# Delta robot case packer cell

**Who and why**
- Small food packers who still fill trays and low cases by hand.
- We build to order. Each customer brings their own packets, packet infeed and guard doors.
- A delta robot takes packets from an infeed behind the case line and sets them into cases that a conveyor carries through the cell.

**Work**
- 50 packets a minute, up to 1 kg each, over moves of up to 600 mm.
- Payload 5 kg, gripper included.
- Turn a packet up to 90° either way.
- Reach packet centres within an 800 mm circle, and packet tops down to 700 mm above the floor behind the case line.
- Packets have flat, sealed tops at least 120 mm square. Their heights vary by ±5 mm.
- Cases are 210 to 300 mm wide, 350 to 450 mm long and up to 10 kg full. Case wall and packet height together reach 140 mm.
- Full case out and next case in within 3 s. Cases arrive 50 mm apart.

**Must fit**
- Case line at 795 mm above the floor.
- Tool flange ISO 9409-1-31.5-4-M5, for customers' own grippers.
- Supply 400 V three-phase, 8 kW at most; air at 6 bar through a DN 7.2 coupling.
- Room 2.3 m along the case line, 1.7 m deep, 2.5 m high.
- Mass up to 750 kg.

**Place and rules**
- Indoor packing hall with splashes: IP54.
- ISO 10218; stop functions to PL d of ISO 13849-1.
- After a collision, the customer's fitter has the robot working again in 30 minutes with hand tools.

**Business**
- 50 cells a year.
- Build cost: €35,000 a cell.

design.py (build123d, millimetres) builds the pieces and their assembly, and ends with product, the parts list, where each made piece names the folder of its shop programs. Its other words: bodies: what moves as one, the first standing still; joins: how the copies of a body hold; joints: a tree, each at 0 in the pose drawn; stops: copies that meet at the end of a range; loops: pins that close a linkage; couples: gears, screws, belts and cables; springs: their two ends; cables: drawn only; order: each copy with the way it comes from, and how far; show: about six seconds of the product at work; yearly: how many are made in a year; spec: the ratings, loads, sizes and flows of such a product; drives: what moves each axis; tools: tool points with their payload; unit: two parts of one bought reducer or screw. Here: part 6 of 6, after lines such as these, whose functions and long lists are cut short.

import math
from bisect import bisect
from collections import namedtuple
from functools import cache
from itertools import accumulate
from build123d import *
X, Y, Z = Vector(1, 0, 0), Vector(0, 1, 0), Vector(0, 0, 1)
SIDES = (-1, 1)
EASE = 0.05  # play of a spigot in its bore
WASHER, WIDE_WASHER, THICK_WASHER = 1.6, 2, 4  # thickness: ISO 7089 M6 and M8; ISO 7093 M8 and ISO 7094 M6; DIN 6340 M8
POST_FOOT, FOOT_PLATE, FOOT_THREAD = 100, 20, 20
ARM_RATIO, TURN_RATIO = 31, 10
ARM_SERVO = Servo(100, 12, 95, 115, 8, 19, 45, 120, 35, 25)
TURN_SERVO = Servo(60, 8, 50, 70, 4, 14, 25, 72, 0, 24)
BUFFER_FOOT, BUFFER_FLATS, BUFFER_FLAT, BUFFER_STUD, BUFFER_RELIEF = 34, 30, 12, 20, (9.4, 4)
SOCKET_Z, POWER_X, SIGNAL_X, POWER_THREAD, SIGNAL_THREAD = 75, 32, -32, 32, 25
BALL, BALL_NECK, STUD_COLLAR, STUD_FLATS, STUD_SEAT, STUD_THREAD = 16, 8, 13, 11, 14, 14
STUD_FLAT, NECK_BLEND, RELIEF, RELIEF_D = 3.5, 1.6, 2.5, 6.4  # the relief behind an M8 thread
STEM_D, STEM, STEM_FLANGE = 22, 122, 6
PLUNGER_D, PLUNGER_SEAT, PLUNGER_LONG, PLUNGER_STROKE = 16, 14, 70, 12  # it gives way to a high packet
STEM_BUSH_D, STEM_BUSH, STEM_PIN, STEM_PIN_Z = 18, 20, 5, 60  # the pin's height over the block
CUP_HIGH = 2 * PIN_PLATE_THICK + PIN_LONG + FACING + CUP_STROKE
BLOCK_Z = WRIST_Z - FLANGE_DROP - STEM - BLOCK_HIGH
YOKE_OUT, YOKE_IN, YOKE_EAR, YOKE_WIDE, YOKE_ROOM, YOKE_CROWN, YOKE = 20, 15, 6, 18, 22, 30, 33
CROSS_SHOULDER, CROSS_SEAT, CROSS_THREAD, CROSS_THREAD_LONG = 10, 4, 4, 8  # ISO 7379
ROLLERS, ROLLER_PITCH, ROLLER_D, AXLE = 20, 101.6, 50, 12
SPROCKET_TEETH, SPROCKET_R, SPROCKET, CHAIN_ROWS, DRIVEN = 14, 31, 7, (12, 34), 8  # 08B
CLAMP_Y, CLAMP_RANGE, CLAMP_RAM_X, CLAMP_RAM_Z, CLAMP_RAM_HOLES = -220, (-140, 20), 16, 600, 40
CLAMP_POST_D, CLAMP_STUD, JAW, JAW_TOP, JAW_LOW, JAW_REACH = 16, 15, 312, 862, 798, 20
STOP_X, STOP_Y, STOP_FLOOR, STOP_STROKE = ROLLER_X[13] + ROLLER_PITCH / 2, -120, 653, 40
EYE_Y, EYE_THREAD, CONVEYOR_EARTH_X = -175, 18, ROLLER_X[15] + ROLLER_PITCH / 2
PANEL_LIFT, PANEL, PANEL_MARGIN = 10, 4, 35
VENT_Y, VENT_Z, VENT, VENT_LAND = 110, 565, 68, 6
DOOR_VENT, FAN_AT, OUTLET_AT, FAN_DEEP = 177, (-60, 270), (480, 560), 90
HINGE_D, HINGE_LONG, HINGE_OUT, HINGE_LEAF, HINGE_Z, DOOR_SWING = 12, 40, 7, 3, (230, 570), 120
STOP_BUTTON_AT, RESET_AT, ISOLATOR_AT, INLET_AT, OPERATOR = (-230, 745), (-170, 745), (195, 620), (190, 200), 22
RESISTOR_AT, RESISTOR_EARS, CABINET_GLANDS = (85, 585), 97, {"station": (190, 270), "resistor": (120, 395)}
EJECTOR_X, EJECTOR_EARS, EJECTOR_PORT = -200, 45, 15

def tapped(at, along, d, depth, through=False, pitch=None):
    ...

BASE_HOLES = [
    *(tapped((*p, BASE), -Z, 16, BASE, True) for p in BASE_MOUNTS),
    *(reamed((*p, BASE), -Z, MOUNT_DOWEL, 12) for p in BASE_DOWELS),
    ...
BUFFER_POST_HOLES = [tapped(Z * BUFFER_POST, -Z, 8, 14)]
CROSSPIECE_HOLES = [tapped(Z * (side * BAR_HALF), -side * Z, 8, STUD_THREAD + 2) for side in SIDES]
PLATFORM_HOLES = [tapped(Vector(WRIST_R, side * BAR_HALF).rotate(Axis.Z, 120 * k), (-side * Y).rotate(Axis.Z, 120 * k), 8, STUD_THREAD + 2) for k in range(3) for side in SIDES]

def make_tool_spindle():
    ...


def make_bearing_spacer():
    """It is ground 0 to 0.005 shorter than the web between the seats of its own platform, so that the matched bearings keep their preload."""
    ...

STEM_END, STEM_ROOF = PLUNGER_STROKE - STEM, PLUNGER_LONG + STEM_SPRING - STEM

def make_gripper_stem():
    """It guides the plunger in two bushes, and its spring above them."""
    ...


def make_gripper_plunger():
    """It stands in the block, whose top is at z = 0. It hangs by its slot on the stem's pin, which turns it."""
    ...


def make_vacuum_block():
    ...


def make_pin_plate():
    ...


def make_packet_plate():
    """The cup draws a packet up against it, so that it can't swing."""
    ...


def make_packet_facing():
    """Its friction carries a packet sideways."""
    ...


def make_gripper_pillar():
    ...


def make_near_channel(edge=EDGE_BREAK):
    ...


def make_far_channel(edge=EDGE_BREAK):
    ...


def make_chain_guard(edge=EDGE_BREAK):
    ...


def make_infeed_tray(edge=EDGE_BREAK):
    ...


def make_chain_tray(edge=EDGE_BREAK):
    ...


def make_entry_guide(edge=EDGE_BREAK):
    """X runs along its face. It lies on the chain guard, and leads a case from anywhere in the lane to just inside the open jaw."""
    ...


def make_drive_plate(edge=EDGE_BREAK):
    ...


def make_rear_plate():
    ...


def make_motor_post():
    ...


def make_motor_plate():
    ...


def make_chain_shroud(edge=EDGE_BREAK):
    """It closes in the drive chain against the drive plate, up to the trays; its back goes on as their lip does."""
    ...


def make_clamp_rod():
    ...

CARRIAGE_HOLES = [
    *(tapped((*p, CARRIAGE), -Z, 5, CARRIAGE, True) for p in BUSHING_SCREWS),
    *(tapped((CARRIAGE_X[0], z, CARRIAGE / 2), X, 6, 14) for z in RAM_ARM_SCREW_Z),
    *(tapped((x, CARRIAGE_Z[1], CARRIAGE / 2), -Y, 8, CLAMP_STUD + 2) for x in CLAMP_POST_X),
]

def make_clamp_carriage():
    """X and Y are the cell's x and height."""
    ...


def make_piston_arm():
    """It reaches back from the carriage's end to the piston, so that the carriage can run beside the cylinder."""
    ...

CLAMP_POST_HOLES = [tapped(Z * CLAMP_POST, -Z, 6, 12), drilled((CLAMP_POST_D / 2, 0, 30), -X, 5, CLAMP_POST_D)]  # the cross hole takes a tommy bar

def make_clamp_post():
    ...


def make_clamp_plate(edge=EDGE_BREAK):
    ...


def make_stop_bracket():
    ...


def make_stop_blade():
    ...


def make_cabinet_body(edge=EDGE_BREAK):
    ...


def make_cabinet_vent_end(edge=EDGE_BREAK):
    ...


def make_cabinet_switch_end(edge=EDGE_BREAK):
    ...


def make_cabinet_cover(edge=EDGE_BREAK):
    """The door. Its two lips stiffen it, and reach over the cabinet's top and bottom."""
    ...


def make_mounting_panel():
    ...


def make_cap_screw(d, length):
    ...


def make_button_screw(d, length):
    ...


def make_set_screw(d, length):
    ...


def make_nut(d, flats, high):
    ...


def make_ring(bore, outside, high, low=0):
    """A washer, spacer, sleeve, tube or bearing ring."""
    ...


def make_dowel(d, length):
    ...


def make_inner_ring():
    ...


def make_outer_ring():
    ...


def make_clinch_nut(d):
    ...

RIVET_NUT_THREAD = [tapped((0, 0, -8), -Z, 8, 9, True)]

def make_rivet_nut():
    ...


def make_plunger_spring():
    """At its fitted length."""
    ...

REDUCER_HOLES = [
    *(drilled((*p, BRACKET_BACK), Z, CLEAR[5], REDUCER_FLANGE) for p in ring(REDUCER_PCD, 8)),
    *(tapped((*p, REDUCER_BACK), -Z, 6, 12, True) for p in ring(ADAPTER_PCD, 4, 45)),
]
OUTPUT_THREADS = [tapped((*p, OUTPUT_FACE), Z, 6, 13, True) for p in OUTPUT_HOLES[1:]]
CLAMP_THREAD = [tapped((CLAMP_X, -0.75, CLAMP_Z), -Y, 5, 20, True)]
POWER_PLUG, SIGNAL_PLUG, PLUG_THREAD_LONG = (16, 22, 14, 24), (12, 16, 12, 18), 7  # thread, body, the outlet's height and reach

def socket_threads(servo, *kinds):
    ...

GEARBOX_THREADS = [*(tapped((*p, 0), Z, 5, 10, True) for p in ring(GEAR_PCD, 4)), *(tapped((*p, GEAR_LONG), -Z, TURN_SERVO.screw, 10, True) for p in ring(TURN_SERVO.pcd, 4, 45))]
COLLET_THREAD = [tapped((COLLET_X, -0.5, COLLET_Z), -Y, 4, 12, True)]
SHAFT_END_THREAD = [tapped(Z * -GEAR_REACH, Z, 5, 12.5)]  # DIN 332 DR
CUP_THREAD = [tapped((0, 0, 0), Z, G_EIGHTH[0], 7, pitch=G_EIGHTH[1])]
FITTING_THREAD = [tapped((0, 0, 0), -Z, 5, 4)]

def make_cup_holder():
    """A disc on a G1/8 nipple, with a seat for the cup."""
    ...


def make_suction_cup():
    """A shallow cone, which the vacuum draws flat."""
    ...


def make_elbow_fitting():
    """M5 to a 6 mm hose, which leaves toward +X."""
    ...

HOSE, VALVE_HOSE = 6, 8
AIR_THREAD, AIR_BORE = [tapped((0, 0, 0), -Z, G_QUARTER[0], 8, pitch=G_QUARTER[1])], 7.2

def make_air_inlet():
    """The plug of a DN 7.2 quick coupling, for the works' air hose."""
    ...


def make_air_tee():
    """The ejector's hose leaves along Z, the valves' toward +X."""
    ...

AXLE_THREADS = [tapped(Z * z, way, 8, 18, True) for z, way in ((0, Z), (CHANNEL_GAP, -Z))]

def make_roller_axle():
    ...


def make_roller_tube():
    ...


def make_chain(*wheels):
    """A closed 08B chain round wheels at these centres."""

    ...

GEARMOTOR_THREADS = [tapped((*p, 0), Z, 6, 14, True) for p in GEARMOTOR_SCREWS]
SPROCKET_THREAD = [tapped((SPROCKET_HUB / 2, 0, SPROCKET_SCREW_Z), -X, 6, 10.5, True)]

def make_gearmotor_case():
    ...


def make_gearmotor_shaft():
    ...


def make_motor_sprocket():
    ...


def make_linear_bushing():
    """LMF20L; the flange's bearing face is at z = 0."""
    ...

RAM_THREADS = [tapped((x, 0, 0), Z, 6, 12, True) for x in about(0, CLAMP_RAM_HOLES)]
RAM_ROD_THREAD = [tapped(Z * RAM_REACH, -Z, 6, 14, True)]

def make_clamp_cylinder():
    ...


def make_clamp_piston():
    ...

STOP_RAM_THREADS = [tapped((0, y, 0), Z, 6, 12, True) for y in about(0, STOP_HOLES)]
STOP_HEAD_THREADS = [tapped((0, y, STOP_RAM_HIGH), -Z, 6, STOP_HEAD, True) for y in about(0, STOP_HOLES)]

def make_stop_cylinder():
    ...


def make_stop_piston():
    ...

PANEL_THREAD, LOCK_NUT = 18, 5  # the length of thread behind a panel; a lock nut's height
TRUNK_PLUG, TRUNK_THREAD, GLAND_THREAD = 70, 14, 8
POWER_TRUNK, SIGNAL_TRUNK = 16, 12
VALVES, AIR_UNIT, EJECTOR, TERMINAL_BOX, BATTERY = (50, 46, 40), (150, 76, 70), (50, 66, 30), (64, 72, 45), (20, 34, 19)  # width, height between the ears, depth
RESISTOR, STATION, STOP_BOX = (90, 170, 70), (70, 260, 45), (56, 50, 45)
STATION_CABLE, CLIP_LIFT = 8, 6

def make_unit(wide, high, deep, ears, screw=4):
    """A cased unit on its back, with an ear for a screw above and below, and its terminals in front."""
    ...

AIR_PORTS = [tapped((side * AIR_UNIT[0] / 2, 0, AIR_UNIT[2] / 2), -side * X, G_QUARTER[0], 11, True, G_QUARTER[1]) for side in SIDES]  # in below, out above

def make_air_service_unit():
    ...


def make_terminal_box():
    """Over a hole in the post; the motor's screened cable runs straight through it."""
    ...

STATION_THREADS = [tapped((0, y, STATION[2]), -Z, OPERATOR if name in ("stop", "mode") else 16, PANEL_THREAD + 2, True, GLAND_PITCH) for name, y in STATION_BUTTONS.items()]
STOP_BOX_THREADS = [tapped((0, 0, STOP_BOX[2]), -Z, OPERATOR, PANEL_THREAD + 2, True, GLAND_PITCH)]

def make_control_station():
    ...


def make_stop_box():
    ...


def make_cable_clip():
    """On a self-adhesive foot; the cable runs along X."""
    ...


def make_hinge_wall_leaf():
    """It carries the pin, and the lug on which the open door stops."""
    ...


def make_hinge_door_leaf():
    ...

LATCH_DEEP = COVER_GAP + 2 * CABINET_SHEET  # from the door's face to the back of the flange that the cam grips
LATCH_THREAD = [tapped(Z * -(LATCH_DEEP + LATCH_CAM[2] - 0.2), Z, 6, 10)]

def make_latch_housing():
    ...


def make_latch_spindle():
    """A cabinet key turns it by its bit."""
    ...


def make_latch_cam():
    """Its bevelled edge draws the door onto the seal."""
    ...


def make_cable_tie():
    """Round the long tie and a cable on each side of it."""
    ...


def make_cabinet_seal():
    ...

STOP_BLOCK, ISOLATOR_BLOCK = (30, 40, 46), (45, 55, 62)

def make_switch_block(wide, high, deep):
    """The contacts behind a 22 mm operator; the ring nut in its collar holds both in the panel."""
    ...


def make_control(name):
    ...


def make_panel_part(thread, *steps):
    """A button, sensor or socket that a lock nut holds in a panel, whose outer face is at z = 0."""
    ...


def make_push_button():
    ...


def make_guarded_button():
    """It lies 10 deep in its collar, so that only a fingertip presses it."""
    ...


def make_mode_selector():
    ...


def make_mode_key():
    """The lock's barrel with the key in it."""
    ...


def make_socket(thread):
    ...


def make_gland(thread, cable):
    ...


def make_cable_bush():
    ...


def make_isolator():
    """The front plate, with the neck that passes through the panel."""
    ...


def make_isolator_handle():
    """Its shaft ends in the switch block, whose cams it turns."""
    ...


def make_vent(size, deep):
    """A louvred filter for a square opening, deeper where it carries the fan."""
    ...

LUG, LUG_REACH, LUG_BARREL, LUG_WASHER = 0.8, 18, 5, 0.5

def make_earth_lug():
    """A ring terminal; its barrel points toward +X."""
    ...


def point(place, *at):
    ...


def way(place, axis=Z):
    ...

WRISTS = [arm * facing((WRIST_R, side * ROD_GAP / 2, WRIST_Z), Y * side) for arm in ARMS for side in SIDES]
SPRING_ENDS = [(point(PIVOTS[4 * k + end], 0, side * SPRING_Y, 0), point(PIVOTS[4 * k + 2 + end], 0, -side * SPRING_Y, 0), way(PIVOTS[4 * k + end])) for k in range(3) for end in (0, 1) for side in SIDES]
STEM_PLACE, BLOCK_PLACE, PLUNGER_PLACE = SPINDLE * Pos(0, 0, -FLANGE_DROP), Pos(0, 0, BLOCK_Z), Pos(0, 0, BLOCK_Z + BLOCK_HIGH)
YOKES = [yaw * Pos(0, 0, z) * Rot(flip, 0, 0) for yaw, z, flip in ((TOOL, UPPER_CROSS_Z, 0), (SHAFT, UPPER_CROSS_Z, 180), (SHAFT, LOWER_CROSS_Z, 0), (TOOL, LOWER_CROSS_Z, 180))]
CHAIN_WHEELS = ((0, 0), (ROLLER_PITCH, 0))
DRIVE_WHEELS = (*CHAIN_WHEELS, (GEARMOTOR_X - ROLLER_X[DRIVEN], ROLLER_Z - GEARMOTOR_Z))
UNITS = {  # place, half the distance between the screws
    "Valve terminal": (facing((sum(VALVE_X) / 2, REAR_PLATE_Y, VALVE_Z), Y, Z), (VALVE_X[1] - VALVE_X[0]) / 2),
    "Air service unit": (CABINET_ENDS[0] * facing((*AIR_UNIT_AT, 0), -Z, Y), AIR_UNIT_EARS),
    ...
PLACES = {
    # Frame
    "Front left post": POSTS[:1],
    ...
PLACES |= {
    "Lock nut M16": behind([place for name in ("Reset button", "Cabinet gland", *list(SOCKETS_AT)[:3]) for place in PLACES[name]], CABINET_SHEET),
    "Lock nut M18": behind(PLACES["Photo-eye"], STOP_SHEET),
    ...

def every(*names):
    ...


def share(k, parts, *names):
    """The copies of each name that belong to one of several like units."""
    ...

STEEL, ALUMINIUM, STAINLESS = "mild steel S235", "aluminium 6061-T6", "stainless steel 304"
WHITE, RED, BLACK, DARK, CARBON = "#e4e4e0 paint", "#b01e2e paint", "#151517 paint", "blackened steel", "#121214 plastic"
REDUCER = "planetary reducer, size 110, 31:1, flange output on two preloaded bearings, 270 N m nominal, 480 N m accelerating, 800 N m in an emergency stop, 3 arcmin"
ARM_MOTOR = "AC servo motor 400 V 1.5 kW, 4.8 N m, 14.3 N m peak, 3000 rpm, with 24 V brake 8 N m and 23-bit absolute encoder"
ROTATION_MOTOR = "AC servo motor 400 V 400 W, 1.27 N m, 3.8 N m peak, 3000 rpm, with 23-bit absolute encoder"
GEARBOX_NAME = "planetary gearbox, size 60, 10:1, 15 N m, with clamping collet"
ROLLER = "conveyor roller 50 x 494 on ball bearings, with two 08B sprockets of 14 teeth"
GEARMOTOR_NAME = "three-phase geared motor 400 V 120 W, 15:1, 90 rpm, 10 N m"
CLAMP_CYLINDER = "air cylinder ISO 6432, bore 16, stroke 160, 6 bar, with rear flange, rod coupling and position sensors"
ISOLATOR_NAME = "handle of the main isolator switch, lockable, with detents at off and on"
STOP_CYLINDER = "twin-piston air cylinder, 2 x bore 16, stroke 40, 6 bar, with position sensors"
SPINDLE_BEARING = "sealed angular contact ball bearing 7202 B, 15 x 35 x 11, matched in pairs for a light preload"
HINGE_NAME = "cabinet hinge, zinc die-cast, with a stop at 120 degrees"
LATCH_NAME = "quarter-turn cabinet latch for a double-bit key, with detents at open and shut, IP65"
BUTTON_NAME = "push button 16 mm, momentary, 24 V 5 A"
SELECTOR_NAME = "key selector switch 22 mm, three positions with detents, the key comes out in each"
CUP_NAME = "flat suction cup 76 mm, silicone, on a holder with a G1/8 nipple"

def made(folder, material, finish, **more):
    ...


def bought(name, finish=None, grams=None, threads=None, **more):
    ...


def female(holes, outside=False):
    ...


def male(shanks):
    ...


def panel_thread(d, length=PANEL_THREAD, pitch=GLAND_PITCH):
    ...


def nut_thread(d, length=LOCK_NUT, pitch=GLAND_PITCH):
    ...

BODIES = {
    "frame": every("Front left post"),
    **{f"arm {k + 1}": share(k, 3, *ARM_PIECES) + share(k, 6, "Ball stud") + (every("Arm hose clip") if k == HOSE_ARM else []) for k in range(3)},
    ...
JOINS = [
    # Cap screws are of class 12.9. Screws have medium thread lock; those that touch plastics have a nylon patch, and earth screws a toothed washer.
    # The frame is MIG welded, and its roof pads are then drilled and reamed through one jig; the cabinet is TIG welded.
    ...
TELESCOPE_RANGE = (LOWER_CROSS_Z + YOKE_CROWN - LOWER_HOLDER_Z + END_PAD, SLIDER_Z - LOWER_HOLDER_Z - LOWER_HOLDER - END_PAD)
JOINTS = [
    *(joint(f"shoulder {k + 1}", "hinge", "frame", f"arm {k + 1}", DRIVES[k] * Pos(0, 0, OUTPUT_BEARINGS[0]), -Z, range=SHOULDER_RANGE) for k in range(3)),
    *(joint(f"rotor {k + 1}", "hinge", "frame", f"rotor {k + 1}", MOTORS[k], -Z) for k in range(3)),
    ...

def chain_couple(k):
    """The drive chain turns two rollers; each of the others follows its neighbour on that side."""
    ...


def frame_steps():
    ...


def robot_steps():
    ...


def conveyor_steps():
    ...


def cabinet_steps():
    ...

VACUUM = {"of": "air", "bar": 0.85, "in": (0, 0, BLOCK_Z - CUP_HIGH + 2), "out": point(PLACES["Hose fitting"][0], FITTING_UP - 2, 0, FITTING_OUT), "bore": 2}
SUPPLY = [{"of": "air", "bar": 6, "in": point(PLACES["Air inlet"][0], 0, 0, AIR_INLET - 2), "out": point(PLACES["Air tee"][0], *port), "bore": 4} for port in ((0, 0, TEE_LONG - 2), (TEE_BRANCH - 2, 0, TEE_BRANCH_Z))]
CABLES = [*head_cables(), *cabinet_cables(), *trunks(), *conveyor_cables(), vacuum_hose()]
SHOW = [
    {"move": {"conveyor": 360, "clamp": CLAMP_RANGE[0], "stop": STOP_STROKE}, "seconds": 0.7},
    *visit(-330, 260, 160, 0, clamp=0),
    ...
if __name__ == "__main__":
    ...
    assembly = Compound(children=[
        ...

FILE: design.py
        *[place * make_outer_ring() for place in PLACES["Spindle bearing outer ring"]],  # Spindle bearing outer ring
        *[place * make_inner_ring() for place in PLACES["Spindle bearing inner ring"]],  # Spindle bearing inner ring
        *[place * make_bearing_spacer() for place in PLACES["Bearing spacer"]],  # Bearing spacer
        *[place * make_tool_spindle() for place in PLACES["Tool spindle"]],  # Tool spindle
        *[place * make_dowel(5, 12) for place in PLACES["Flange dowel"]],  # Flange dowel
        *[place * make_gripper_stem() for place in PLACES["Gripper stem"]],  # Gripper stem
        *[place * make_cap_screw(5, 12) for place in PLACES["Flange screw"]],  # Flange screw
        *[place * make_ring(PLUNGER_D + 0.08, STEM_BUSH_D, STEM_BUSH) for place in PLACES["Stem bush"]],  # Stem bush
        *[place * make_dowel(STEM_PIN, STEM_D) for place in PLACES["Stem pin"]],  # Stem pin
        *[place * make_plunger_spring() for place in PLACES["Plunger spring"]],  # Plunger spring
        *[place * make_gripper_plunger() for place in PLACES["Gripper plunger"]],  # Gripper plunger
        *[place * make_vacuum_block() for place in PLACES["Vacuum block"]],  # Vacuum block
        *[place * make_cap_screw(5, 30) for place in PLACES["Block screw"]],  # Block screw
        *[place * make_elbow_fitting() for place in PLACES["Hose fitting"]],  # Hose fitting
        *[place * make_pin_plate() for place in PLACES["Pin plate"]],  # Pin plate
        *[place * make_button_screw(4, 10) for place in PLACES["Pin plate screw"]],  # Pin plate screw
        *[place * make_gripper_pillar() for place in PLACES["Gripper pillar"]],  # Gripper pillar
        *[place * make_packet_plate() for place in PLACES["Packet plate"]],  # Packet plate
        *[place * make_packet_facing() for place in PLACES["Packet facing"]],  # Packet facing
        *[place * make_cap_screw(3, 35) for place in PLACES["Pillar screw"]],  # Pillar screw
        *[place * make_cup_holder() for place in PLACES["Cup holder"]],  # Cup holder
        *[place * make_suction_cup() for place in PLACES["Suction cup"]],  # Suction cup
        *[place * make_near_channel() for place in PLACES["Near channel"]],  # Near channel
        *[place * make_far_channel() for place in PLACES["Far channel"]],  # Far channel
        *[place * make_clinch_nut(6) for place in PLACES["Clinch nut M6"]],  # Clinch nut M6
        *[place * make_clinch_nut(5) for place in PLACES["Clinch nut M5"]],  # Clinch nut M5
        *[place * make_clinch_nut(4) for place in PLACES["Clinch nut M4"]],  # Clinch nut M4
        *[place * make_ring(6.6, 22, WIDE_WASHER) for place in PLACES["Leg washer"]],  # Leg washer
        *[place * make_cap_screw(6, 16) for place in PLACES["Leg screw"]],  # Leg screw
        *[place * make_roller_axle() for place in PLACES["Roller axle"]],  # Roller axle
        *[place * make_roller_tube() for place in PLACES["Roller"]],  # Roller
        *[place * make_ring(8.4, 16, WASHER) for place in PLACES["Axle washer"]],  # Axle washer
        *[place * make_cap_screw(8, 16) for place in PLACES["Axle screw"]],  # Axle screw
        *[place * make_chain(*CHAIN_WHEELS) for place in PLACES["Roller chain"]],  # Roller chain
        *[place * make_chain(*DRIVE_WHEELS) for place in PLACES["Drive chain"]],  # Drive chain
        *[place * make_chain_guard() for place in PLACES["Chain guard"]],  # Chain guard
        *[place * make_infeed_tray() for place in PLACES["Infeed tray"]],  # Infeed tray
        *[place * make_chain_tray() for place in PLACES["Chain tray"]],  # Chain tray
        *[place * make_button_screw(5, 8) for place in PLACES["Tray screw"]],  # Tray screw
        *[place * make_entry_guide() for place in PLACES["Entry guide"]],  # Entry guide
        *[place * make_cap_screw(5, 16) for place in PLACES["Guard screw"]],  # Guard screw
        *[place * make_drive_plate() for place in PLACES["Drive plate"]],  # Drive plate
        *[place * make_rear_plate() for place in PLACES["Rear plate"]],  # Rear plate
        *[place * make_stop_bracket() for place in PLACES["Stop bracket"]],  # Stop bracket
        *[place * make_cap_screw(6, 12) for place in PLACES["Hanger screw"]],  # Hanger screw
        *[place * make_motor_post() for place in PLACES["Motor post"]],  # Motor post
        *[place * make_motor_plate() for place in PLACES["Motor plate"]],  # Motor plate
        *[place * make_chain_shroud() for place in PLACES["Chain shroud"]],  # Chain shroud
        *[place * make_ring(6.4, 12, WASHER) for place in PLACES["Drive plate washer"]],  # Drive plate washer
        *[place * make_cap_screw(6, 16) for place in PLACES["Motor post screw"]],  # Motor post screw
        *[place * make_gearmotor_case() for place in PLACES["Gearmotor case"]],  # Gearmotor case
        *[place * make_gearmotor_shaft() for place in PLACES["Gearmotor shaft"]],  # Gearmotor shaft
        *[place * make_cap_screw(6, 16) for place in PLACES["Gearmotor screw"]],  # Gearmotor screw
        *[place * make_motor_sprocket() for place in PLACES["Motor sprocket"]],  # Motor sprocket
        *[place * make_set_screw(6, 10) for place in PLACES["Sprocket screw"]],  # Sprocket screw
        *[place * make_clamp_rod() for place in PLACES["Clamp rod"]],  # Clamp rod
        *[place * make_ring(8.4, 16, WASHER) for place in PLACES["Clamp rod washer"]],  # Clamp rod washer
        *[place * make_cap_screw(8, 16) for place in PLACES["Clamp rod screw"]],  # Clamp rod screw
        *[place * make_clamp_carriage() for place in PLACES["Clamp carriage"]],  # Clamp carriage
        *[place * make_linear_bushing() for place in PLACES["Linear bushing"]],  # Linear bushing
        *[place * make_cap_screw(5, 20) for place in PLACES["Bushing screw"]],  # Bushing screw
        *[place * make_clamp_cylinder() for place in PLACES["Clamp cylinder"]],  # Clamp cylinder
        *[place * make_clamp_piston() for place in PLACES["Clamp piston"]],  # Clamp piston
        *[place * make_cap_screw(6, 12) for place in PLACES["Cylinder screw"]],  # Cylinder screw
        *[place * make_piston_arm() for place in PLACES["Piston arm"]],  # Piston arm
        *[place * make_cap_screw(6, 16) for place in PLACES["Piston screw"]],  # Piston screw
        *[place * make_clamp_post() for place in PLACES["Clamp post"]],  # Clamp post
        *[place * make_clamp_plate() for place in PLACES["Clamp plate"]],  # Clamp plate
        *[place * make_button_screw(6, 12) for place in PLACES["Clamp plate screw"]],  # Clamp plate screw
        *[place * make_stop_cylinder() for place in PLACES["Stop cylinder"]],  # Stop cylinder
        *[place * make_stop_piston() for place in PLACES["Stop piston"]],  # Stop piston
        *[place * make_stop_blade() for place in PLACES["Stop blade"]],  # Stop blade
        *[place * make_button_screw(6, 10) for place in PLACES["Blade screw"]],  # Blade screw
        *[place * make_panel_part(EYE_THREAD, (24, 4), (EYE_THREAD, 50)) for place in PLACES["Photo-eye"]],  # Photo-eye
        *[place * make_cabinet_body() for place in PLACES["Cabinet body"]],  # Cabinet body
        *[place * make_cabinet_switch_end() for place in PLACES["Cabinet switch end"]],  # Cabinet switch end
        *[place * make_cabinet_vent_end() for place in PLACES["Cabinet vent end"]],  # Cabinet vent end
        *[place * make_rivet_nut() for place in PLACES["Rivet nut"]],  # Rivet nut
        *[place * make_dowel(6, 25) for place in PLACES["Panel stud"]],  # Panel stud
        *[place * make_ring(6.4, 16, PANEL_LIFT) for place in PLACES["Panel spacer"]],  # Panel spacer
        *[place * make_mounting_panel() for place in PLACES["Mounting panel"]],  # Mounting panel
        *[place * make_nut(6, 10, 5.2) for place in PLACES["Panel nut"]],  # Panel nut
        *[place * make_ring(8.4, 23, THICK_WASHER) for place in PLACES["Cabinet washer"]],  # Cabinet washer
        *[place * make_cap_screw(8, 25) for place in PLACES["Cabinet bolt"]],  # Cabinet bolt
        *[place * make_control("Arm servo drive") for place in PLACES["Arm servo drive"]],  # Arm servo drive
        *[place * make_control("Rotation servo drive") for place in PLACES["Rotation servo drive"]],  # Rotation servo drive
        *[place * make_control("Conveyor inverter") for place in PLACES["Conveyor inverter"]],  # Conveyor inverter
        *[place * make_control("Motion controller") for place in PLACES["Motion controller"]],  # Motion controller
        *[place * make_control("Safety relay") for place in PLACES["Safety relay"]],  # Safety relay
        *[place * make_control("Power supply") for place in PLACES["Power supply"]],  # Power supply
        *[place * make_control("Breaker") for place in PLACES["Breaker"]],  # Breaker
        *[place * make_control("Mains filter") for place in PLACES["Mains filter"]],  # Mains filter
        *[place * make_control("Contactor") for place in PLACES["Contactor"]],  # Contactor
        *[place * make_control("Branch breaker") for place in PLACES["Branch breaker"]],  # Branch breaker
        *[place * make_control("Terminal strip") for place in PLACES["Terminal strip"]],  # Terminal strip
        *[place * make_cap_screw(4, 8) for place in PLACES["Control screw"]],  # Control screw
        *[place * make_cabinet_cover() for place in PLACES["Cabinet cover"]],  # Cabinet cover
        *[place * make_cabinet_seal() for place in PLACES["Cabinet seal"]],  # Cabinet seal
        *[place * make_hinge_wall_leaf() for place in PLACES["Hinge wall leaf"]],  # Hinge wall leaf
        *[place * make_hinge_door_leaf() for place in PLACES["Hinge door leaf"]],  # Hinge door leaf
        *[place * make_button_screw(4, 8) for place in PLACES["Hinge screw"]],  # Hinge screw
        *[place * make_latch_housing() for place in PLACES["Latch housing"]],  # Latch housing
        *[place * make_latch_spindle() for place in PLACES["Latch spindle"]],  # Latch spindle
        *[place * make_latch_cam() for place in PLACES["Latch cam"]],  # Latch cam
        *[place * make_ring(6.4, 12, WASHER) for place in PLACES["Cam washer"]],  # Cam washer
        *[place * make_cap_screw(6, 10) for place in PLACES["Cam screw"]],  # Cam screw
        *[place * make_vent(DOOR_VENT, FAN_DEEP) for place in PLACES["Filter fan"]],  # Filter fan
        *[place * make_vent(DOOR_VENT, 20) for place in PLACES["Door filter"]],  # Door filter
        *[place * make_vent(VENT, 10) for place in PLACES["Outlet filter"]],  # Outlet filter
        *[place * make_button_screw(4, 10) for place in PLACES["Vent screw"]],  # Vent screw
        *[place * make_panel_part(OPERATOR, (30, 14), (20, 20), (40, 32)) for place in PLACES["Emergency stop button"]],  # Emergency stop button
        *[place * make_push_button() for place in PLACES["Start button"]],  # Start button
        *[place * make_push_button() for place in PLACES["Halt button"]],  # Halt button
        *[place * make_mode_selector() for place in PLACES["Mode selector"]],  # Mode selector
        *[place * make_mode_key() for place in PLACES["Mode key"]],  # Mode key
        *[place * make_guarded_button() for place in PLACES["Brake release button"]],  # Brake release button
        *[place * make_switch_block(*STOP_BLOCK) for place in PLACES["Stop contact block"]],  # Stop contact block
        *[place * make_push_button() for place in PLACES["Reset button"]],  # Reset button
        *[place * make_switch_block(*ISOLATOR_BLOCK) for place in PLACES["Isolator switch block"]],  # Isolator switch block
        *[place * make_isolator() for place in PLACES["Main isolator"]],  # Main isolator
        *[place * make_isolator_handle() for place in PLACES["Isolator handle"]],  # Isolator handle
        *[place * make_socket(POWER_THREAD) for place in PLACES["Mains inlet"]],  # Mains inlet
        *[place * make_socket(16) for place in PLACES["Guard socket"]],  # Guard socket
        *[place * make_socket(16) for place in PLACES["Infeed socket"]],  # Infeed socket
        *[place * make_socket(16) for place in PLACES["Network socket"]],  # Network socket
        *[place * make_socket(SIGNAL_THREAD) for place in PLACES["Pendant socket"]],  # Pendant socket
        *[place * make_gland(16, STATION_CABLE) for place in PLACES["Cabinet gland"]],  # Cabinet gland
        *[place * make_cable_clip() for place in PLACES["Cable clip"]],  # Cable clip
        *[place * make_cable_clip() for place in PLACES["Door wire clip"]],  # Door wire clip
        *[place * make_earth_lug() for place in PLACES["Earth lug"]],  # Earth lug
        *[place * make_ring(4.3, 8, LUG_WASHER) for place in PLACES["Earth lock washer"]],  # Earth lock washer
        *[place * make_cap_screw(4, 8) for place in PLACES["Earth screw"]],  # Earth screw
        *[place * make_dowel(4, 10) for place in PLACES["Earth stud"]],  # Earth stud
        *[place * make_nut(4, 7, 3.2) for place in PLACES["Earth nut"]],  # Earth nut
        *[place * make_cable_bush() for place in PLACES["Cable bush"]],  # Cable bush
        *[place * make_cable_tie() for place in PLACES["Cable tie"]],  # Cable tie
        *[place * make_gland(25, POWER_TRUNK) for place in PLACES["Power gland"]],  # Power gland
        *[place * make_gland(20, SIGNAL_TRUNK) for place in PLACES["Signal gland"]],  # Signal gland
        *[place * make_gland(12, HOSE) for place in PLACES["Small gland"]],  # Small gland
        *[place * make_unit(*VALVES, UNITS["Valve terminal"][1]) for place in PLACES["Valve terminal"]],  # Valve terminal
        *[place * make_air_service_unit() for place in PLACES["Air service unit"]],  # Air service unit
        *[place * make_air_inlet() for place in PLACES["Air inlet"]],  # Air inlet
        *[place * make_air_tee() for place in PLACES["Air tee"]],  # Air tee
        *[place * make_unit(*RESISTOR, RESISTOR_EARS) for place in PLACES["Braking resistor"]],  # Braking resistor
        *[place * make_unit(*EJECTOR, EJECTOR_EARS) for place in PLACES["Vacuum ejector"]],  # Vacuum ejector
        *[place * make_terminal_box() for place in PLACES["Terminal box"]],  # Terminal box
        *[place * make_control_station() for place in PLACES["Control station"]],  # Control station
        *[place * make_stop_box() for place in PLACES["Stop box"]],  # Stop box
        *[place * make_cap_screw(4, 8) for place in PLACES["Unit screw"]],  # Unit screw
        *[place * make_nut(16, 22, LOCK_NUT) for place in PLACES["Lock nut M16"]],  # Lock nut M16
        *[place * make_nut(18, 24, LOCK_NUT) for place in PLACES["Lock nut M18"]],  # Lock nut M18
        *[place * make_nut(22, 27, LOCK_NUT) for place in PLACES["Lock nut M22"]],  # Lock nut M22
        *[place * make_nut(25, 31, LOCK_NUT) for place in PLACES["Lock nut M25"]],  # Lock nut M25
        *[place * make_nut(32, 38, LOCK_NUT) for place in PLACES["Lock nut M32"]],  # Lock nut M32
    ])

product = {
    "name": "Delta robot case packer cell",
    "yearly": 50,
    "pieces": {
        # Frame
        "Front left post": made("front_left_post", STEEL, WHITE),
        "Front right post": made("front_right_post", STEEL, WHITE),
        "Rear left post": made("rear_left_post", STEEL, WHITE),
        "Rear right post": made("rear_right_post", STEEL, WHITE),
        "Long beam": made("long_beam", STEEL, WHITE),
        "Cable beam": made("cable_beam", STEEL, WHITE),
        "Cabinet beam": made("cabinet_beam", STEEL, WHITE),
        "Side beam": made("side_beam", STEEL, WHITE),
        "Station rail": made("station_rail", STEEL, WHITE),
        "Catch plate": made("catch_plate", STEEL, WHITE),
        "Hand hole plug": bought("blanking grommet for a 70 mm hole", "#e4e4e0 plastic", 30, material="TPE"),
        "Roof tie": made("roof_tie", STEEL, WHITE),
        "Knee brace": made("knee_brace", STEEL, WHITE),
        "Post cap": made("post_cap", STEEL, WHITE),
        "Post plug": bought("ribbed plug for 100 x 100 x 5 tube", "#e4e4e0 plastic", 65, material="TPE"),
        "Foot plate": made("foot_plate", STEEL, WHITE),
        "Levelling foot": bought("levelling foot M20 x 110 with anchor lug, 30 kN", "zinc steel", 1500, male([tapped(Z * 40, Z, FOOT_THREAD, 110)])),
        "Foot nut": bought("ISO4032 M20"),
        "Roof pad": made("roof_pad", STEEL, WHITE),
        "Mount dowel": bought("ISO2338 10x24"),
        "Mount washer": bought("ISO7089 M16"),
        "Mount bolt": bought("ISO4762 M16x65"),
        "Conveyor leg": made("conveyor_leg", STEEL, WHITE),
        "Leg plate": made("leg_plate", STEEL, WHITE),
        "Cross tie": made("cross_tie", STEEL, WHITE),
        "Long tie": made("long_tie", STEEL, WHITE),
        # Base and arm drives
        "Base plate": made("base_plate", ALUMINIUM, RED, threads=female(BASE_HOLES)),
        "Drive bracket": made("drive_bracket", ALUMINIUM, BLACK),
        "Bracket dowel": bought("ISO2338 8x24"),
        "Bracket screw": bought("ISO4762 M12x40"),
        "Buffer post": made("buffer_post", "free-cutting steel 11SMnPb30", DARK, threads=male([tapped(Z * -BUFFER_RELIEF[1], -Z, 12, BUFFER_STUD - BUFFER_RELIEF[1])]) + female(BUFFER_POST_HOLES)),
        "Buffer block": made("buffer_block", ALUMINIUM, BLACK),
        "Buffer block screw": bought("ISO4762 M8x25", DARK),
        "Arm buffer": bought("co-polyester profile damper 43 x 38, 55 Shore D, stroke 18, 112 J, for an M8 screw", "black rubber", 45, material="TPE"),
        "Buffer screw": bought("ISO4762 M8x16", DARK),
        "Reducer housing": bought(REDUCER, "steel", 3000, female(REDUCER_HOLES)),
        "Reducer output": bought(REDUCER, "steel", 2400, female(OUTPUT_THREADS)),
        "Reducer input": bought(REDUCER, "steel", 450, female(CLAMP_THREAD)),
        "Reducer bearing": bought(REDUCER, "steel", 150),
        "Reducer lip seal": bought(REDUCER, "black rubber", 20),
        "Reducer screw": bought("ISO4762 M5x20"),
        "Adapter O-ring": bought("ORING 93x2"),
        "Motor adapter": made("motor_adapter", ALUMINIUM, "aluminium"),
        "Adapter screw": bought("ISO4762 M6x30"),
        "Hub clamp screw": bought("ISO4762 M5x20"),
        "Adapter plug": bought("ISO4026 M12x10"),
        "Arm motor stator": bought(ARM_MOTOR, BLACK, 2900, male(socket_threads(ARM_SERVO, "power"))),
        "Arm motor rotor": bought(ARM_MOTOR, "steel", 1400),
        "Arm motor bearing": bought(ARM_MOTOR, "steel", 105),
        "Arm motor brake": bought(ARM_MOTOR, "dark grey paint", 900, male(socket_threads(ARM_SERVO, "brake"))),
        "Arm motor encoder": bought(ARM_MOTOR, "black plastic", 200, male(socket_threads(ARM_SERVO, "encoder"))),
        "Arm motor screw": bought("ISO4762 M8x25"),
        "Motor power plug": bought("keyed angle plug M16, 3 poles and earth, 630 V 16 A", "nickel", 45, female([tapped((0, 0, 0), Z, POWER_PLUG[0], PLUG_THREAD_LONG + 0.5, pitch=1)])),
        "Encoder plug": bought("keyed angle plug M12, 8 poles, screened", "black plastic", 20, female([tapped((0, 0, 0), Z, SIGNAL_PLUG[0], PLUG_THREAD_LONG + 0.5, pitch=1)])),
        "Brake plug": bought("keyed angle plug M12, 2 poles, 4 A", "black plastic", 20, female([tapped((0, 0, 0), Z, SIGNAL_PLUG[0], PLUG_THREAD_LONG + 0.5, pitch=1)])),
        "Drive dome": made("drive_dome", "ABS", "#efefec plastic"),
        "Dome end wall": made("dome_end_wall", "ABS", "#efefec plastic"),
        "Dome rim": made("dome_rim", "ABS", "#efefec plastic"),
        "Dome tab": made("dome_tab", "ABS", "#efefec plastic"),
        "Dome gasket": made("dome_gasket", "foam", "light grey foam"),
        "Dome insert": bought("INSERT M5x7"),
        "Dome screw": bought("ISO4017 M5x45"),
        "Dome lip screw": bought("ISO7380 M4x12", DARK),
        "Top cover": made("top_cover", "PA12", "#efefec paint"),
        "Top cover screw": bought("ISO7380 M4x12"),
        "Cover gasket": made("cover_gasket", "foam", "light grey foam"),
        "Lead grommet": bought("split grommet for three leads in a 26 mm hole", "black rubber", 5, material="rubber EPDM"),
        "Lid insert": bought("INSERT M4x6"),
        "Lid gasket": made("lid_gasket", "foam", "light grey foam"),
        "Cover lid": made("cover_lid", "ABS", "#efefec plastic"),
        "Motor cap": made("motor_cap", "ABS", "#efefec paint"),
        "Lid screw": bought("ISO7380 M4x12"),
        "Brake board": made("brake_board", "FR4", "green"),
        "Board spacer": bought("spacer sleeve 3.2 x 6 x 5", "brass", 1),
        "Board screw": bought("ISO4762 M3x12"),
        "Encoder battery": bought("encoder backup battery box 3.6 V 1.2 Ah, primary, with its protection", "black plastic", 22),
        "Battery screw": bought("ISO4762 M3x8"),

        "Power socket": bought("keyed panel socket M32, 21 poles, 630 V 25 A", "nickel", 130, panel_thread(POWER_THREAD) + male([tapped(Z * 4, Z, POWER_THREAD, TRUNK_THREAD, pitch=1.5)])),
        "Signal socket": bought("keyed panel socket M25, 26 poles, screened, 3 A", "nickel", 70, panel_thread(SIGNAL_THREAD) + male([tapped(Z * 4, Z, SIGNAL_THREAD, TRUNK_THREAD, pitch=1.5)])),
        "Power trunk plug": bought("keyed cable plug M32, 21 poles, 630 V 25 A", "nickel", 190, female([tapped((0, 0, 0), Z, POWER_THREAD, TRUNK_THREAD + 0.5, pitch=1.5)])),
        "Signal trunk plug": bought("keyed cable plug M25, 26 poles, screened, 3 A", "nickel", 130, female([tapped((0, 0, 0), Z, SIGNAL_THREAD, TRUNK_THREAD + 0.5, pitch=1.5)])),
        # Upper arms and forearms
        "Arm hub": made("arm_hub", ALUMINIUM, BLACK),
        "Hub dowel": bought("diamond locating pin, hardened and ground, shank 6 m6 x 9, head 5.95 x 7", "steel", 3),
        "Hub screw": bought("ISO4762 M6x25", DARK),
        "Arm tube": made("arm_tube", ALUMINIUM, BLACK),
        "Arm tube screw": bought("ISO7380 M5x8"),
        "Elbow cap": made("elbow_cap", ALUMINIUM, BLACK),
        "Elbow crosspiece": made("elbow_crosspiece", ALUMINIUM, BLACK, threads=female(CROSSPIECE_HOLES)),
        "Ball stud": made("ball_stud", "stainless steel 420", "stainless steel", threads=male([tapped(Z * -STUD_SEAT, -Z, 8, STUD_THREAD)])),
        "Forearm tube": bought("carbon fibre tube 14 x 10, cut to 836", CARBON, 98, material="carbon fibre"),
        "Rod socket": made("rod_socket", ALUMINIUM, BLACK),
        "Socket liner": made("socket_liner", "acetal (POM)", "white plastic"),
        "Spring pin": bought("grooved pin ISO 8740 4 x 36, stainless", "stainless steel", 3.5),
        "Spring bush": made("spring_bush", "acetal (POM)", "black plastic"),
        "Forearm spring": bought("extension spring 1.4 x 11, 41 coils, free length 86, 30 N at 107, stainless", DARK, 16, material="stainless spring steel 301", flexible=True),
        "Arm hose clip": bought("hose clip for 55 mm tube", "black plastic", 2, flexible=True),
        "Rod hose clip": bought("hose clip for 14 mm tube", "black plastic", 1, flexible=True),
        # Rotation drive and telescopic shaft
        "Gearbox screw": bought("ISO4762 M5x18"),
        "Gearbox case": bought(GEARBOX_NAME, "steel", 620, female(GEARBOX_THREADS)),
        "Gearbox output": bought(GEARBOX_NAME, "steel", 280, female(SHAFT_END_THREAD)),
        "Gearbox input": bought(GEARBOX_NAME, "steel", 100, female(COLLET_THREAD)),
        "Collet screw": bought("ISO4762 M4x10"),
        "Rotation motor stator": bought(ROTATION_MOTOR, BLACK, 720),
        "Rotation motor rotor": bought(ROTATION_MOTOR, "steel", 320),
        "Rotation motor bearing": bought(ROTATION_MOTOR, "steel", 45),
        "Rotation motor encoder": bought(ROTATION_MOTOR, "black plastic", 90, male(socket_threads(TURN_SERVO, "power", "encoder"))),
        "Rotation motor screw": bought("ISO4762 M4x16"),
        "Shaft key": bought("parallel key DIN 6885 5 x 5 x 16", "steel", 3),
        "Drive hub": made("drive_hub", ALUMINIUM, BLACK),
        "Drive hub screw": bought("ISO4762 M5x16", DARK),
        "Yoke": made("yoke", "aluminium 7075-T6", BLACK),
        "Yoke bush": bought("polymer flanged bush 5 x 7 x 5.75", "light grey plastic", 0.3),
        "Yoke washer": bought("thick washer DIN 7349 M5", "stainless steel", 2.4),
        "Draw screw": bought("ISO4762 M5x40"),
        "Yoke screw": bought("ISO4762 M5x12"),
        "Joint cross": made("joint_cross", STAINLESS, "stainless steel"),
        "Cross pin": bought("shoulder screw ISO 7379 5 x 10, M4, hardened and ground", DARK, 4, male([tapped(Z * -CROSS_SHOULDER, -Z, CROSS_THREAD, CROSS_THREAD_LONG)])),
        "Upper holder": made("upper_holder", ALUMINIUM, BLACK),
        "Telescope rod": bought("roll-wrapped carbon fibre tube 12 x 8 with 45 degree plies, ground to h8, cut to 650", CARBON, 64, material="carbon fibre"),
        "Lower holder": made("lower_holder", ALUMINIUM, BLACK),
        "Pinch screw": bought("ISO4762 M4x16", DARK),
        "Telescope pad": bought("polyurethane washer 18 x 26 x 5, 90 Shore A", "black rubber", 1, material="TPU"),
        "Centre bush": bought("slit polymer plain bush 16 x 18 x 18 with retaining ring", "black plastic", 1.4, material="acetal (POM)"),
        "Telescope slider": made("telescope_slider", ALUMINIUM, BLACK),
        "Slider bush": bought("slit polymer plain bush 12 x 14 x 23 with retaining ring", "black plastic", 1.3, material="acetal (POM)"),
        "Centre tube": bought("roll-wrapped carbon fibre tube 16 x 12 with 45 degree plies, ground to h8, cut to 491", CARBON, 68, material="carbon fibre"),
        "Tube plug": made("tube_plug", ALUMINIUM, "aluminium"),
        # Platform and gripper
        "Platform": made("platform", ALUMINIUM, BLACK, threads=female(PLATFORM_HOLES)),
        "Spindle bearing outer ring": bought(SPINDLE_BEARING, "steel", 28),
        "Spindle bearing inner ring": bought(SPINDLE_BEARING, "steel", 17),
        "Bearing spacer": made("bearing_spacer", STAINLESS, "stainless steel"),
        "Tool spindle": made("tool_spindle", STAINLESS, "stainless steel"),
        "Flange dowel": bought("ISO2338 5x12"),
        "Gripper stem": made("gripper_stem", ALUMINIUM, "aluminium"),
        "Flange screw": bought("ISO4762 M5x12"),
        "Stem bush": bought("polymer plain bush 16 x 18 x 20", "light grey plastic", 1.6),
        "Stem pin": bought("ISO2338 5x22"),
        "Plunger spring": bought("compression spring 1.6 x 15, 13 active coils, ground ends, free length 64, 40 N at 42, stainless", "stainless steel", 10, material="stainless spring steel 301"),
        "Gripper plunger": made("gripper_plunger", STAINLESS, "stainless steel"),
        "Vacuum block": made("vacuum_block", ALUMINIUM, "aluminium"),
        "Block screw": bought("ISO4762 M5x30"),
        "Hose fitting": bought("swivel push-in elbow M5 for 6 mm hose", "light grey plastic", 6, male(FITTING_THREAD)),
        "Pin plate": made("pin_plate", ALUMINIUM, "aluminium"),
        "Pin plate screw": bought("ISO7380 M4x10"),
        "Gripper pillar": made("gripper_pillar", STAINLESS, "stainless steel"),
        "Packet plate": made("packet_plate", ALUMINIUM, "aluminium"),
        "Packet facing": made("packet_facing", "silicone", "white rubber"),
        "Pillar screw": bought("ISO4762 M3x35"),
        "Cup holder": bought(CUP_NAME, "black plastic", 26, male(CUP_THREAD)),
        "Suction cup": bought(CUP_NAME, "white rubber", 10, material="silicone"),
        # Conveyor
        "Near channel": made("near_channel", STEEL, WHITE),
        "Far channel": made("far_channel", STEEL, WHITE),
        "Clinch nut M6": bought("CLINCH M6"),
        "Clinch nut M5": bought("CLINCH M5"),
        "Clinch nut M4": bought("CLINCH M4"),
        "Leg washer": bought("extra wide washer ISO 7094 M6", "zinc steel", 5.5),
        "Leg screw": bought("ISO4762 M6x16", DARK),
        "Roller axle": bought(ROLLER, "zinc steel", 430, female(AXLE_THREADS)),
        "Roller": bought(ROLLER, "chrome", 1250),
        "Axle washer": bought("ISO7089 M8"),
        "Axle screw": bought("ISO4762 M8x16", DARK),
        "Roller chain": bought("roller chain 08B, closed, 30 links", DARK, 265),
        "Drive chain": bought("roller chain 08B, closed, 56 links", DARK, 500),
        "Chain guard": made("chain_guard", STEEL, "#d5463c paint"),
        "Infeed tray": made("infeed_tray", STEEL, BLACK),
        "Chain tray": made("chain_tray", STEEL, BLACK),
        "Tray screw": bought("ISO7380 M5x8", DARK),
        "Entry guide": made("entry_guide", STAINLESS, "stainless steel"),
        "Guard screw": bought("ISO4762 M5x16", DARK),
        "Drive plate": made("drive_plate", STEEL, WHITE),
        "Rear plate": made("rear_plate", STEEL, WHITE),
        "Stop bracket": made("stop_bracket", STEEL, WHITE),
        "Hanger screw": bought("ISO4762 M6x12", DARK),
        "Motor post": made("motor_post", ALUMINIUM, "aluminium"),
        "Motor plate": made("motor_plate", STEEL, "zinc steel"),
        "Chain shroud": made("chain_shroud", STEEL, WHITE),
        "Drive plate washer": bought("ISO7089 M6"),
        "Motor post screw": bought("ISO4762 M6x16", DARK),
        "Gearmotor case": bought(GEARMOTOR_NAME, "grey paint", 4400, female(GEARMOTOR_THREADS)),
        "Gearmotor shaft": bought(GEARMOTOR_NAME, "steel", 170),
        "Gearmotor screw": bought("ISO4762 M6x16"),
        "Motor sprocket": bought("sprocket 08B, 14 teeth, bore 15 with keyway", DARK, 230, female(SPROCKET_THREAD)),
        "Sprocket screw": bought("ISO4026 M6x10"),
        "Clamp rod": made("clamp_rod", "hardened shaft steel", "chrome"),
        "Clamp rod washer": bought("ISO7089 M8"),
        "Clamp rod screw": bought("ISO4762 M8x16", DARK),
        "Clamp carriage": made("clamp_carriage", ALUMINIUM, "aluminium", threads=female(CARRIAGE_HOLES)),
        "Linear bushing": bought("flanged linear ball bushing LMF20L", DARK, 260),
        "Bushing screw": bought("ISO4762 M5x20", DARK),
        "Clamp cylinder": bought(CLAMP_CYLINDER, "aluminium", 250, female(RAM_THREADS)),
        "Clamp piston": bought(CLAMP_CYLINDER, "chrome", 75, female(RAM_ROD_THREAD)),
        "Cylinder screw": bought("ISO4762 M6x12", DARK),
        "Piston arm": made("piston_arm", STEEL, "zinc steel"),
        "Piston screw": bought("ISO4762 M6x16"),
        "Clamp post": made("clamp_post", ALUMINIUM, "aluminium", threads=male([tapped(Z * -RELIEF, -Z, 8, CLAMP_STUD - RELIEF)]) + female(CLAMP_POST_HOLES)),
        "Clamp plate": made("clamp_plate", STAINLESS, "stainless steel"),
        "Clamp plate screw": bought("ISO7380 M6x12", DARK),
        "Stop cylinder": bought(STOP_CYLINDER, "aluminium", 380, female(STOP_RAM_THREADS)),
        "Stop piston": bought(STOP_CYLINDER, "steel", 140, female(STOP_HEAD_THREADS)),
        "Stop blade": made("stop_blade", STAINLESS, "stainless steel"),
        "Blade screw": bought("ISO7380 M6x10"),
        "Photo-eye": bought("diffuse photoelectric sensor M18, 24 V, 300 mm", "nickel", 45, panel_thread(EYE_THREAD, pitch=1)),
        # Cabinet, air and cable ways
        "Cabinet body": made("cabinet_body", "steel DC01", WHITE),
        "Cabinet switch end": made("cabinet_switch_end", "steel DC01", WHITE),
        "Cabinet vent end": made("cabinet_vent_end", "steel DC01", WHITE),
        "Rivet nut": bought("rivet nut M8, knurled, for a 5 mm wall", "zinc steel", 7, female(RIVET_NUT_THREAD)),
        "Panel stud": bought("STUD M6x25"),
        "Panel spacer": bought("spacer sleeve 6.4 x 16 x 10", "zinc steel", 13),
        "Mounting panel": made("mounting_panel", STEEL, "zinc steel"),
        "Panel nut": bought("ISO4032 M6"),
        "Cabinet washer": bought("thick washer DIN 6340 M8", DARK, 11),
        "Cabinet bolt": bought("ISO4762 M8x25"),
        "Arm servo drive": bought("servo drive 400 V 1.5 kW, 5 A rated, 15 A peak, with DC link terminals, brake chopper, safe torque off, safely limited speed and 24 V brake output", "black plastic", 2100),
        "Rotation servo drive": bought("servo drive 400 V 400 W, 1.9 A rated, 6 A peak, with internal braking resistor, safe torque off and safely limited speed", "black plastic", 1200),
        "Conveyor inverter": bought("frequency inverter 400 V 0.4 kW, with safe torque off", "dark grey plastic", 1100),
        "Motion controller": bought("motion controller 24 V 20 W, EtherCAT, 16 inputs, 16 outputs", "dark grey plastic", 700),
        "Safety relay": bought("configurable safety relay 24 V, PL e: two-channel inputs for stop, guard, enabling switch and mode selector, reset, four safe outputs with delay", "yellow plastic", 290),
        "Power supply": bought("power supply 400 V to 24 V 10 A", "aluminium", 1000),
        "Breaker": bought("circuit breaker, 3 poles, 400 V 16 A", "light grey plastic", 350),
        "Mains filter": bought("mains filter, 3 phases, 400 V 16 A", "aluminium", 900),
        "Contactor": bought("contactor, 3 poles, 400 V 18 A, coil 24 V with diode", "light grey plastic", 480),
        "Branch breaker": bought("circuit breaker, 3 poles, 400 V 6 A", "light grey plastic", 350),
        "Terminal strip": bought("terminal strip, 80 ways on two tiers, 400 V 24 A, with earth terminals and 24 V fuse terminals of 2 A and 4 A", "grey plastic", 500),
        "Control screw": bought("ISO4762 M4x8"),
        "Cabinet cover": made("cabinet_cover", "steel DC01", WHITE),
        "Cabinet seal": bought("self-adhesive EPDM foam strip 10 x 10", "black foam", 40, material="foam"),
        "Hinge wall leaf": bought(HINGE_NAME, BLACK, 55),
        "Hinge door leaf": bought(HINGE_NAME, BLACK, 35),
        "Hinge screw": bought("ISO7380 M4x8"),
        "Latch housing": bought(LATCH_NAME, BLACK, 30, panel_thread(OPERATOR, LATCH_DEEP - EASE)),
        "Latch spindle": bought(LATCH_NAME, "chrome", 12, female(LATCH_THREAD)),
        "Latch cam": bought("cam for a quarter-turn latch, 8 mm square, reach 32", "zinc steel", 15),
        "Cam washer": bought("ISO7089 M6"),
        "Cam screw": bought("ISO4762 M6x10"),
        "Filter fan": bought("filter fan 24 V 8 W, 105 m3/h, for a 177 mm opening, IP54", "light grey plastic", 950),
        "Door filter": bought("outlet filter for a 177 mm opening, IP54", "light grey plastic", 330),
        "Outlet filter": bought("outlet filter, IP54", "grey plastic", 90),
        "Vent screw": bought("ISO7380 M4x10"),
        "Emergency stop button": bought("emergency stop button 22 mm, twist to release", "red plastic", 40, panel_thread(OPERATOR)),
        "Start button": bought(BUTTON_NAME, "green plastic", 18, panel_thread(16)),
        "Halt button": bought(BUTTON_NAME, "black plastic", 18, panel_thread(16)),
        "Mode selector": bought(SELECTOR_NAME, "black plastic", 35, panel_thread(OPERATOR)),
        "Mode key": bought(SELECTOR_NAME, "nickel", 30),
        "Brake release button": bought("push button 16 mm, momentary, 24 V 5 A, recessed in a guard collar", "yellow plastic", 24, panel_thread(16)),
        "Stop contact block": bought("contact block for the stop button, two normally closed contacts, 24 V 6 A", "black plastic", 35, nut_thread(OPERATOR, -PANEL_THREAD)),
        "Reset button": bought(BUTTON_NAME, "stainless steel", 18, panel_thread(16)),
        "Isolator switch block": bought("isolator switch block, 3 poles, 400 V 25 A", "light grey plastic", 110, nut_thread(OPERATOR, -PANEL_THREAD)),
        "Main isolator": bought(ISOLATOR_NAME, "yellow plastic", 40, panel_thread(OPERATOR)),
        "Isolator handle": bought(ISOLATOR_NAME, "red plastic", 20),
        "Mains inlet": bought("mains inlet plug M32, 3 phases and earth, 400 V 25 A", "nickel", 120, panel_thread(POWER_THREAD)),
        "Guard socket": bought("keyed panel socket M16, 8 poles, 24 V 2 A, with sealing cap", "nickel", 25, panel_thread(16)),
        "Infeed socket": bought("keyed panel socket M16, 12 poles, 24 V 2 A, with sealing cap", "nickel", 25, panel_thread(16)),
        "Network socket": bought("Ethernet panel socket M16, with sealing cap", "nickel", 25, panel_thread(16)),
        "Pendant socket": bought("keyed panel socket M25 for a teach pendant, 19 poles, 24 V 3 A, with a cap that bridges its stop button only", "nickel", 70, panel_thread(SIGNAL_THREAD)),
        "Cabinet gland": bought("cable gland M16 x 1.5", "light grey plastic", 8, panel_thread(16, GLAND_THREAD)),
        "Cable clip": bought("self-adhesive clip for an 8 mm cable", "white plastic", 1.5),
        "Door wire clip": bought("self-adhesive clip for an 8 mm cable", "white plastic", 1.5),
        "Earth lug": bought("ring terminal M4 for a 2.5 mm2 earth wire", "tin", 1.5),
        "Earth lock washer": bought("toothed lock washer DIN 6797 A4.3", "zinc steel", 0.2),
        "Earth screw": bought("ISO4762 M4x8"),
        "Earth stud": bought("STUD M4x10"),
        "Earth nut": bought("ISO4032 M4"),
        "Cable bush": bought("membrane grommet for a 24 mm hole", "black rubber", 2, material="rubber EPDM"),
        "Cable tie": bought("cable tie 4.8 x 250", "white plastic", 1.5, flexible=True),
        "Power gland": bought("cable gland M25 x 1.5", "light grey plastic", 18, panel_thread(25, GLAND_THREAD)),
        "Signal gland": bought("cable gland M20 x 1.5", "light grey plastic", 12, panel_thread(20, GLAND_THREAD)),
        "Small gland": bought("cable gland M12 x 1.5", "light grey plastic", 4, panel_thread(12, GLAND_THREAD)),
        "Valve terminal": bought("two 5/3 solenoid valves with open centre and flow controls, on a manifold, 24 V 2 W", "aluminium", 350),
        "Air service unit": bought("air service unit G1/4: lockable venting valve, filter and regulator", "grey paint", 750, female(AIR_PORTS)),
        "Air inlet": bought("quick coupling plug DN 7.2 with G1/4 thread and sealing ring", "brass", 22, male(AIR_THREAD)),
        "Air tee": bought("swivel push-in run tee G1/4 with sealing ring, for 6 and 8 mm hose", "black plastic", 24, male(AIR_THREAD)),
        "Braking resistor": bought("braking resistor 100 ohm 200 W with thermal switch, in a vented touch guard, IP54", "zinc steel", 1100),
        "Vacuum ejector": bought("compact vacuum ejector with supply and blow-off valves and vacuum switch, 24 V 3 W, -85 kPa", "light grey plastic", 210),
        "Terminal box": bought("terminal box with six cable glands, 18 ways, 24 V 10 A, IP65", "black plastic", 170),
        "Control station": bought("push-button station for five operators, with contact blocks and cable gland, 24 V 6 A, IP65", "light grey plastic", 480, female(STATION_THREADS)),
        "Stop box": bought("enclosure for one stop button, with two normally closed contacts and cable gland, 24 V 6 A, IP65", "yellow plastic", 110, female(STOP_BOX_THREADS)),
        "Unit screw": bought("ISO4762 M4x8"),
        "Lock nut M16": bought("lock nut M16 x 1.5", "nickel", 8, nut_thread(16)),
        "Lock nut M18": bought("lock nut M18 x 1", "nickel", 9, nut_thread(18, pitch=1)),
        "Lock nut M22": bought("lock nut M22 x 1.5", "nickel", 10, nut_thread(22)),
        "Lock nut M25": bought("lock nut M25 x 1.5", "nickel", 12, nut_thread(25)),
        "Lock nut M32": bought("lock nut M32 x 1.5", "nickel", 16, nut_thread(32)),
    },
    "bodies": BODIES,
    "joins": JOINS,
    "joints": JOINTS,
    "loops": [
        *({"between": [f"rod {k + 1}", "platform"], "type": "ball", "at": WRISTS[k].position} for k in range(1, 6)),
        *({"between": ["lower cross", "tool"], "at": point(YOKES[3], side * (YOKE_IN + YOKE_OUT) / 2, 0, 0), "axis": way(YOKES[3], X)} for side in SIDES),
    ],
    "stops": [
        *({"joint": "telescope", "at": end, "between": [striker, pad]} for end, striker, pad in zip(TELESCOPE_RANGE, ("Yoke-3", "Telescope slider-1"), every("Telescope pad"))),
        {"joint": "plunger", "at": 0, "between": ["Gripper plunger-1", "Stem pin-1"]},
        {"joint": "plunger", "at": PLUNGER_STROKE, "between": ["Vacuum block-1", "Gripper stem-1"]},
        *({"joint": "clamp", "at": end, "between": ["Clamp piston-1", "Clamp cylinder-1"]} for end in CLAMP_RANGE),
        *({"joint": "stop", "at": end, "between": ["Stop piston-1", "Stop cylinder-1"]} for end in (0, STOP_STROKE)),
        {"joint": "door", "at": DOOR_SWING, "between": ["Hinge door leaf-1", "Hinge wall leaf-1"]},
    ],
    "couples": [
        *({"follows": f"rotor {k + 1}", "drive": f"shoulder {k + 1}", "ratio": ARM_RATIO, "between": share(k, 3, "Reducer input", "Reducer output"), "unit": True} for k in range(3)),
        {"follows": "rotor 4", "drive": "rotation", "ratio": TURN_RATIO, "between": every("Gearbox input", "Gearbox output"), "unit": True},
        *(chain_couple(k) for k in sorted(range(ROLLERS), key=lambda k: abs(k - DRIVEN))),
    ],
    # The forearm springs are listed with the first rod of their pair, and the chains with the frame
    "springs": [
        *({"copy": f"Forearm spring-{k + 1}", "from": [f"rod {k // 4 * 2 + 1}", start], "to": [f"rod {k // 4 * 2 + 2}", end]} for k, (start, end, _) in enumerate(SPRING_ENDS)),
        {"copy": "Plunger spring-1", "from": ["gripper", point(PLUNGER_PLACE, 0, 0, PLUNGER_LONG)], "to": ["tool", point(STEM_PLACE, 0, 0, STEM_ROOF)]},
    ],
    "drives": [
        *({"joint": f"shoulder {k + 1}", "by": share(k, 3, "Arm motor stator", "Arm motor rotor"), "rated": 135, "peak": 135, "speed": 450, "brake": True} for k in range(3)),  # the drives limit torque and speed to what the buffers can stop
        {"joint": "rotation", "by": every("Rotation motor stator", "Rotation motor rotor"), "rated": 7, "peak": 7, "speed": 1800},  # the drive limits the torque to what the shaft bears
        {"joint": "conveyor", "by": every("Gearmotor case", "Gearmotor shaft"), "rated": 10, "peak": 15, "speed": 540},
        {"joint": "clamp", "by": every("Clamp cylinder", "Clamp piston"), "rated": 100, "peak": 120, "speed": 300},
        {"joint": "stop", "by": every("Stop cylinder", "Stop piston"), "rated": 180, "peak": 240, "speed": 300},
    ],
    # The payload is the robot's, with the gripper. At the -60 kPa that the vacuum switch waits for, the cup holds 244 N, twice what
    # lifts 1 kg at 10 g or the whole payload at 1.5 g, and draws the packet onto the facing with 150 N. Sideways, lip and facing
    # hold 1 kg with 117 N and the whole payload with 97 N. Cup and plunger give 17 together, so a packet's top may lie 8 high or low.
    "tools": [{"on": "Suction cup-1", "at": (0, 0, BLOCK_Z - CUP_HIGH), "payload_kg": 5}],
    "cables": CABLES,
    "order": [*frame_steps(), *conveyor_steps(), *robot_steps(), *cabinet_steps()],
    "show": SHOW,
    # Motors, plugs, top cover and cabinet are sealed; the domes are splash covers, open to the air at their brackets
    "spec": {"grams": 640_000, "volts": 400, "watts": 8000, "ip": 54, "flows": [VACUUM, *SUPPLY], "mates": [["Tool spindle-1", "PCD 31.5"]]},
}
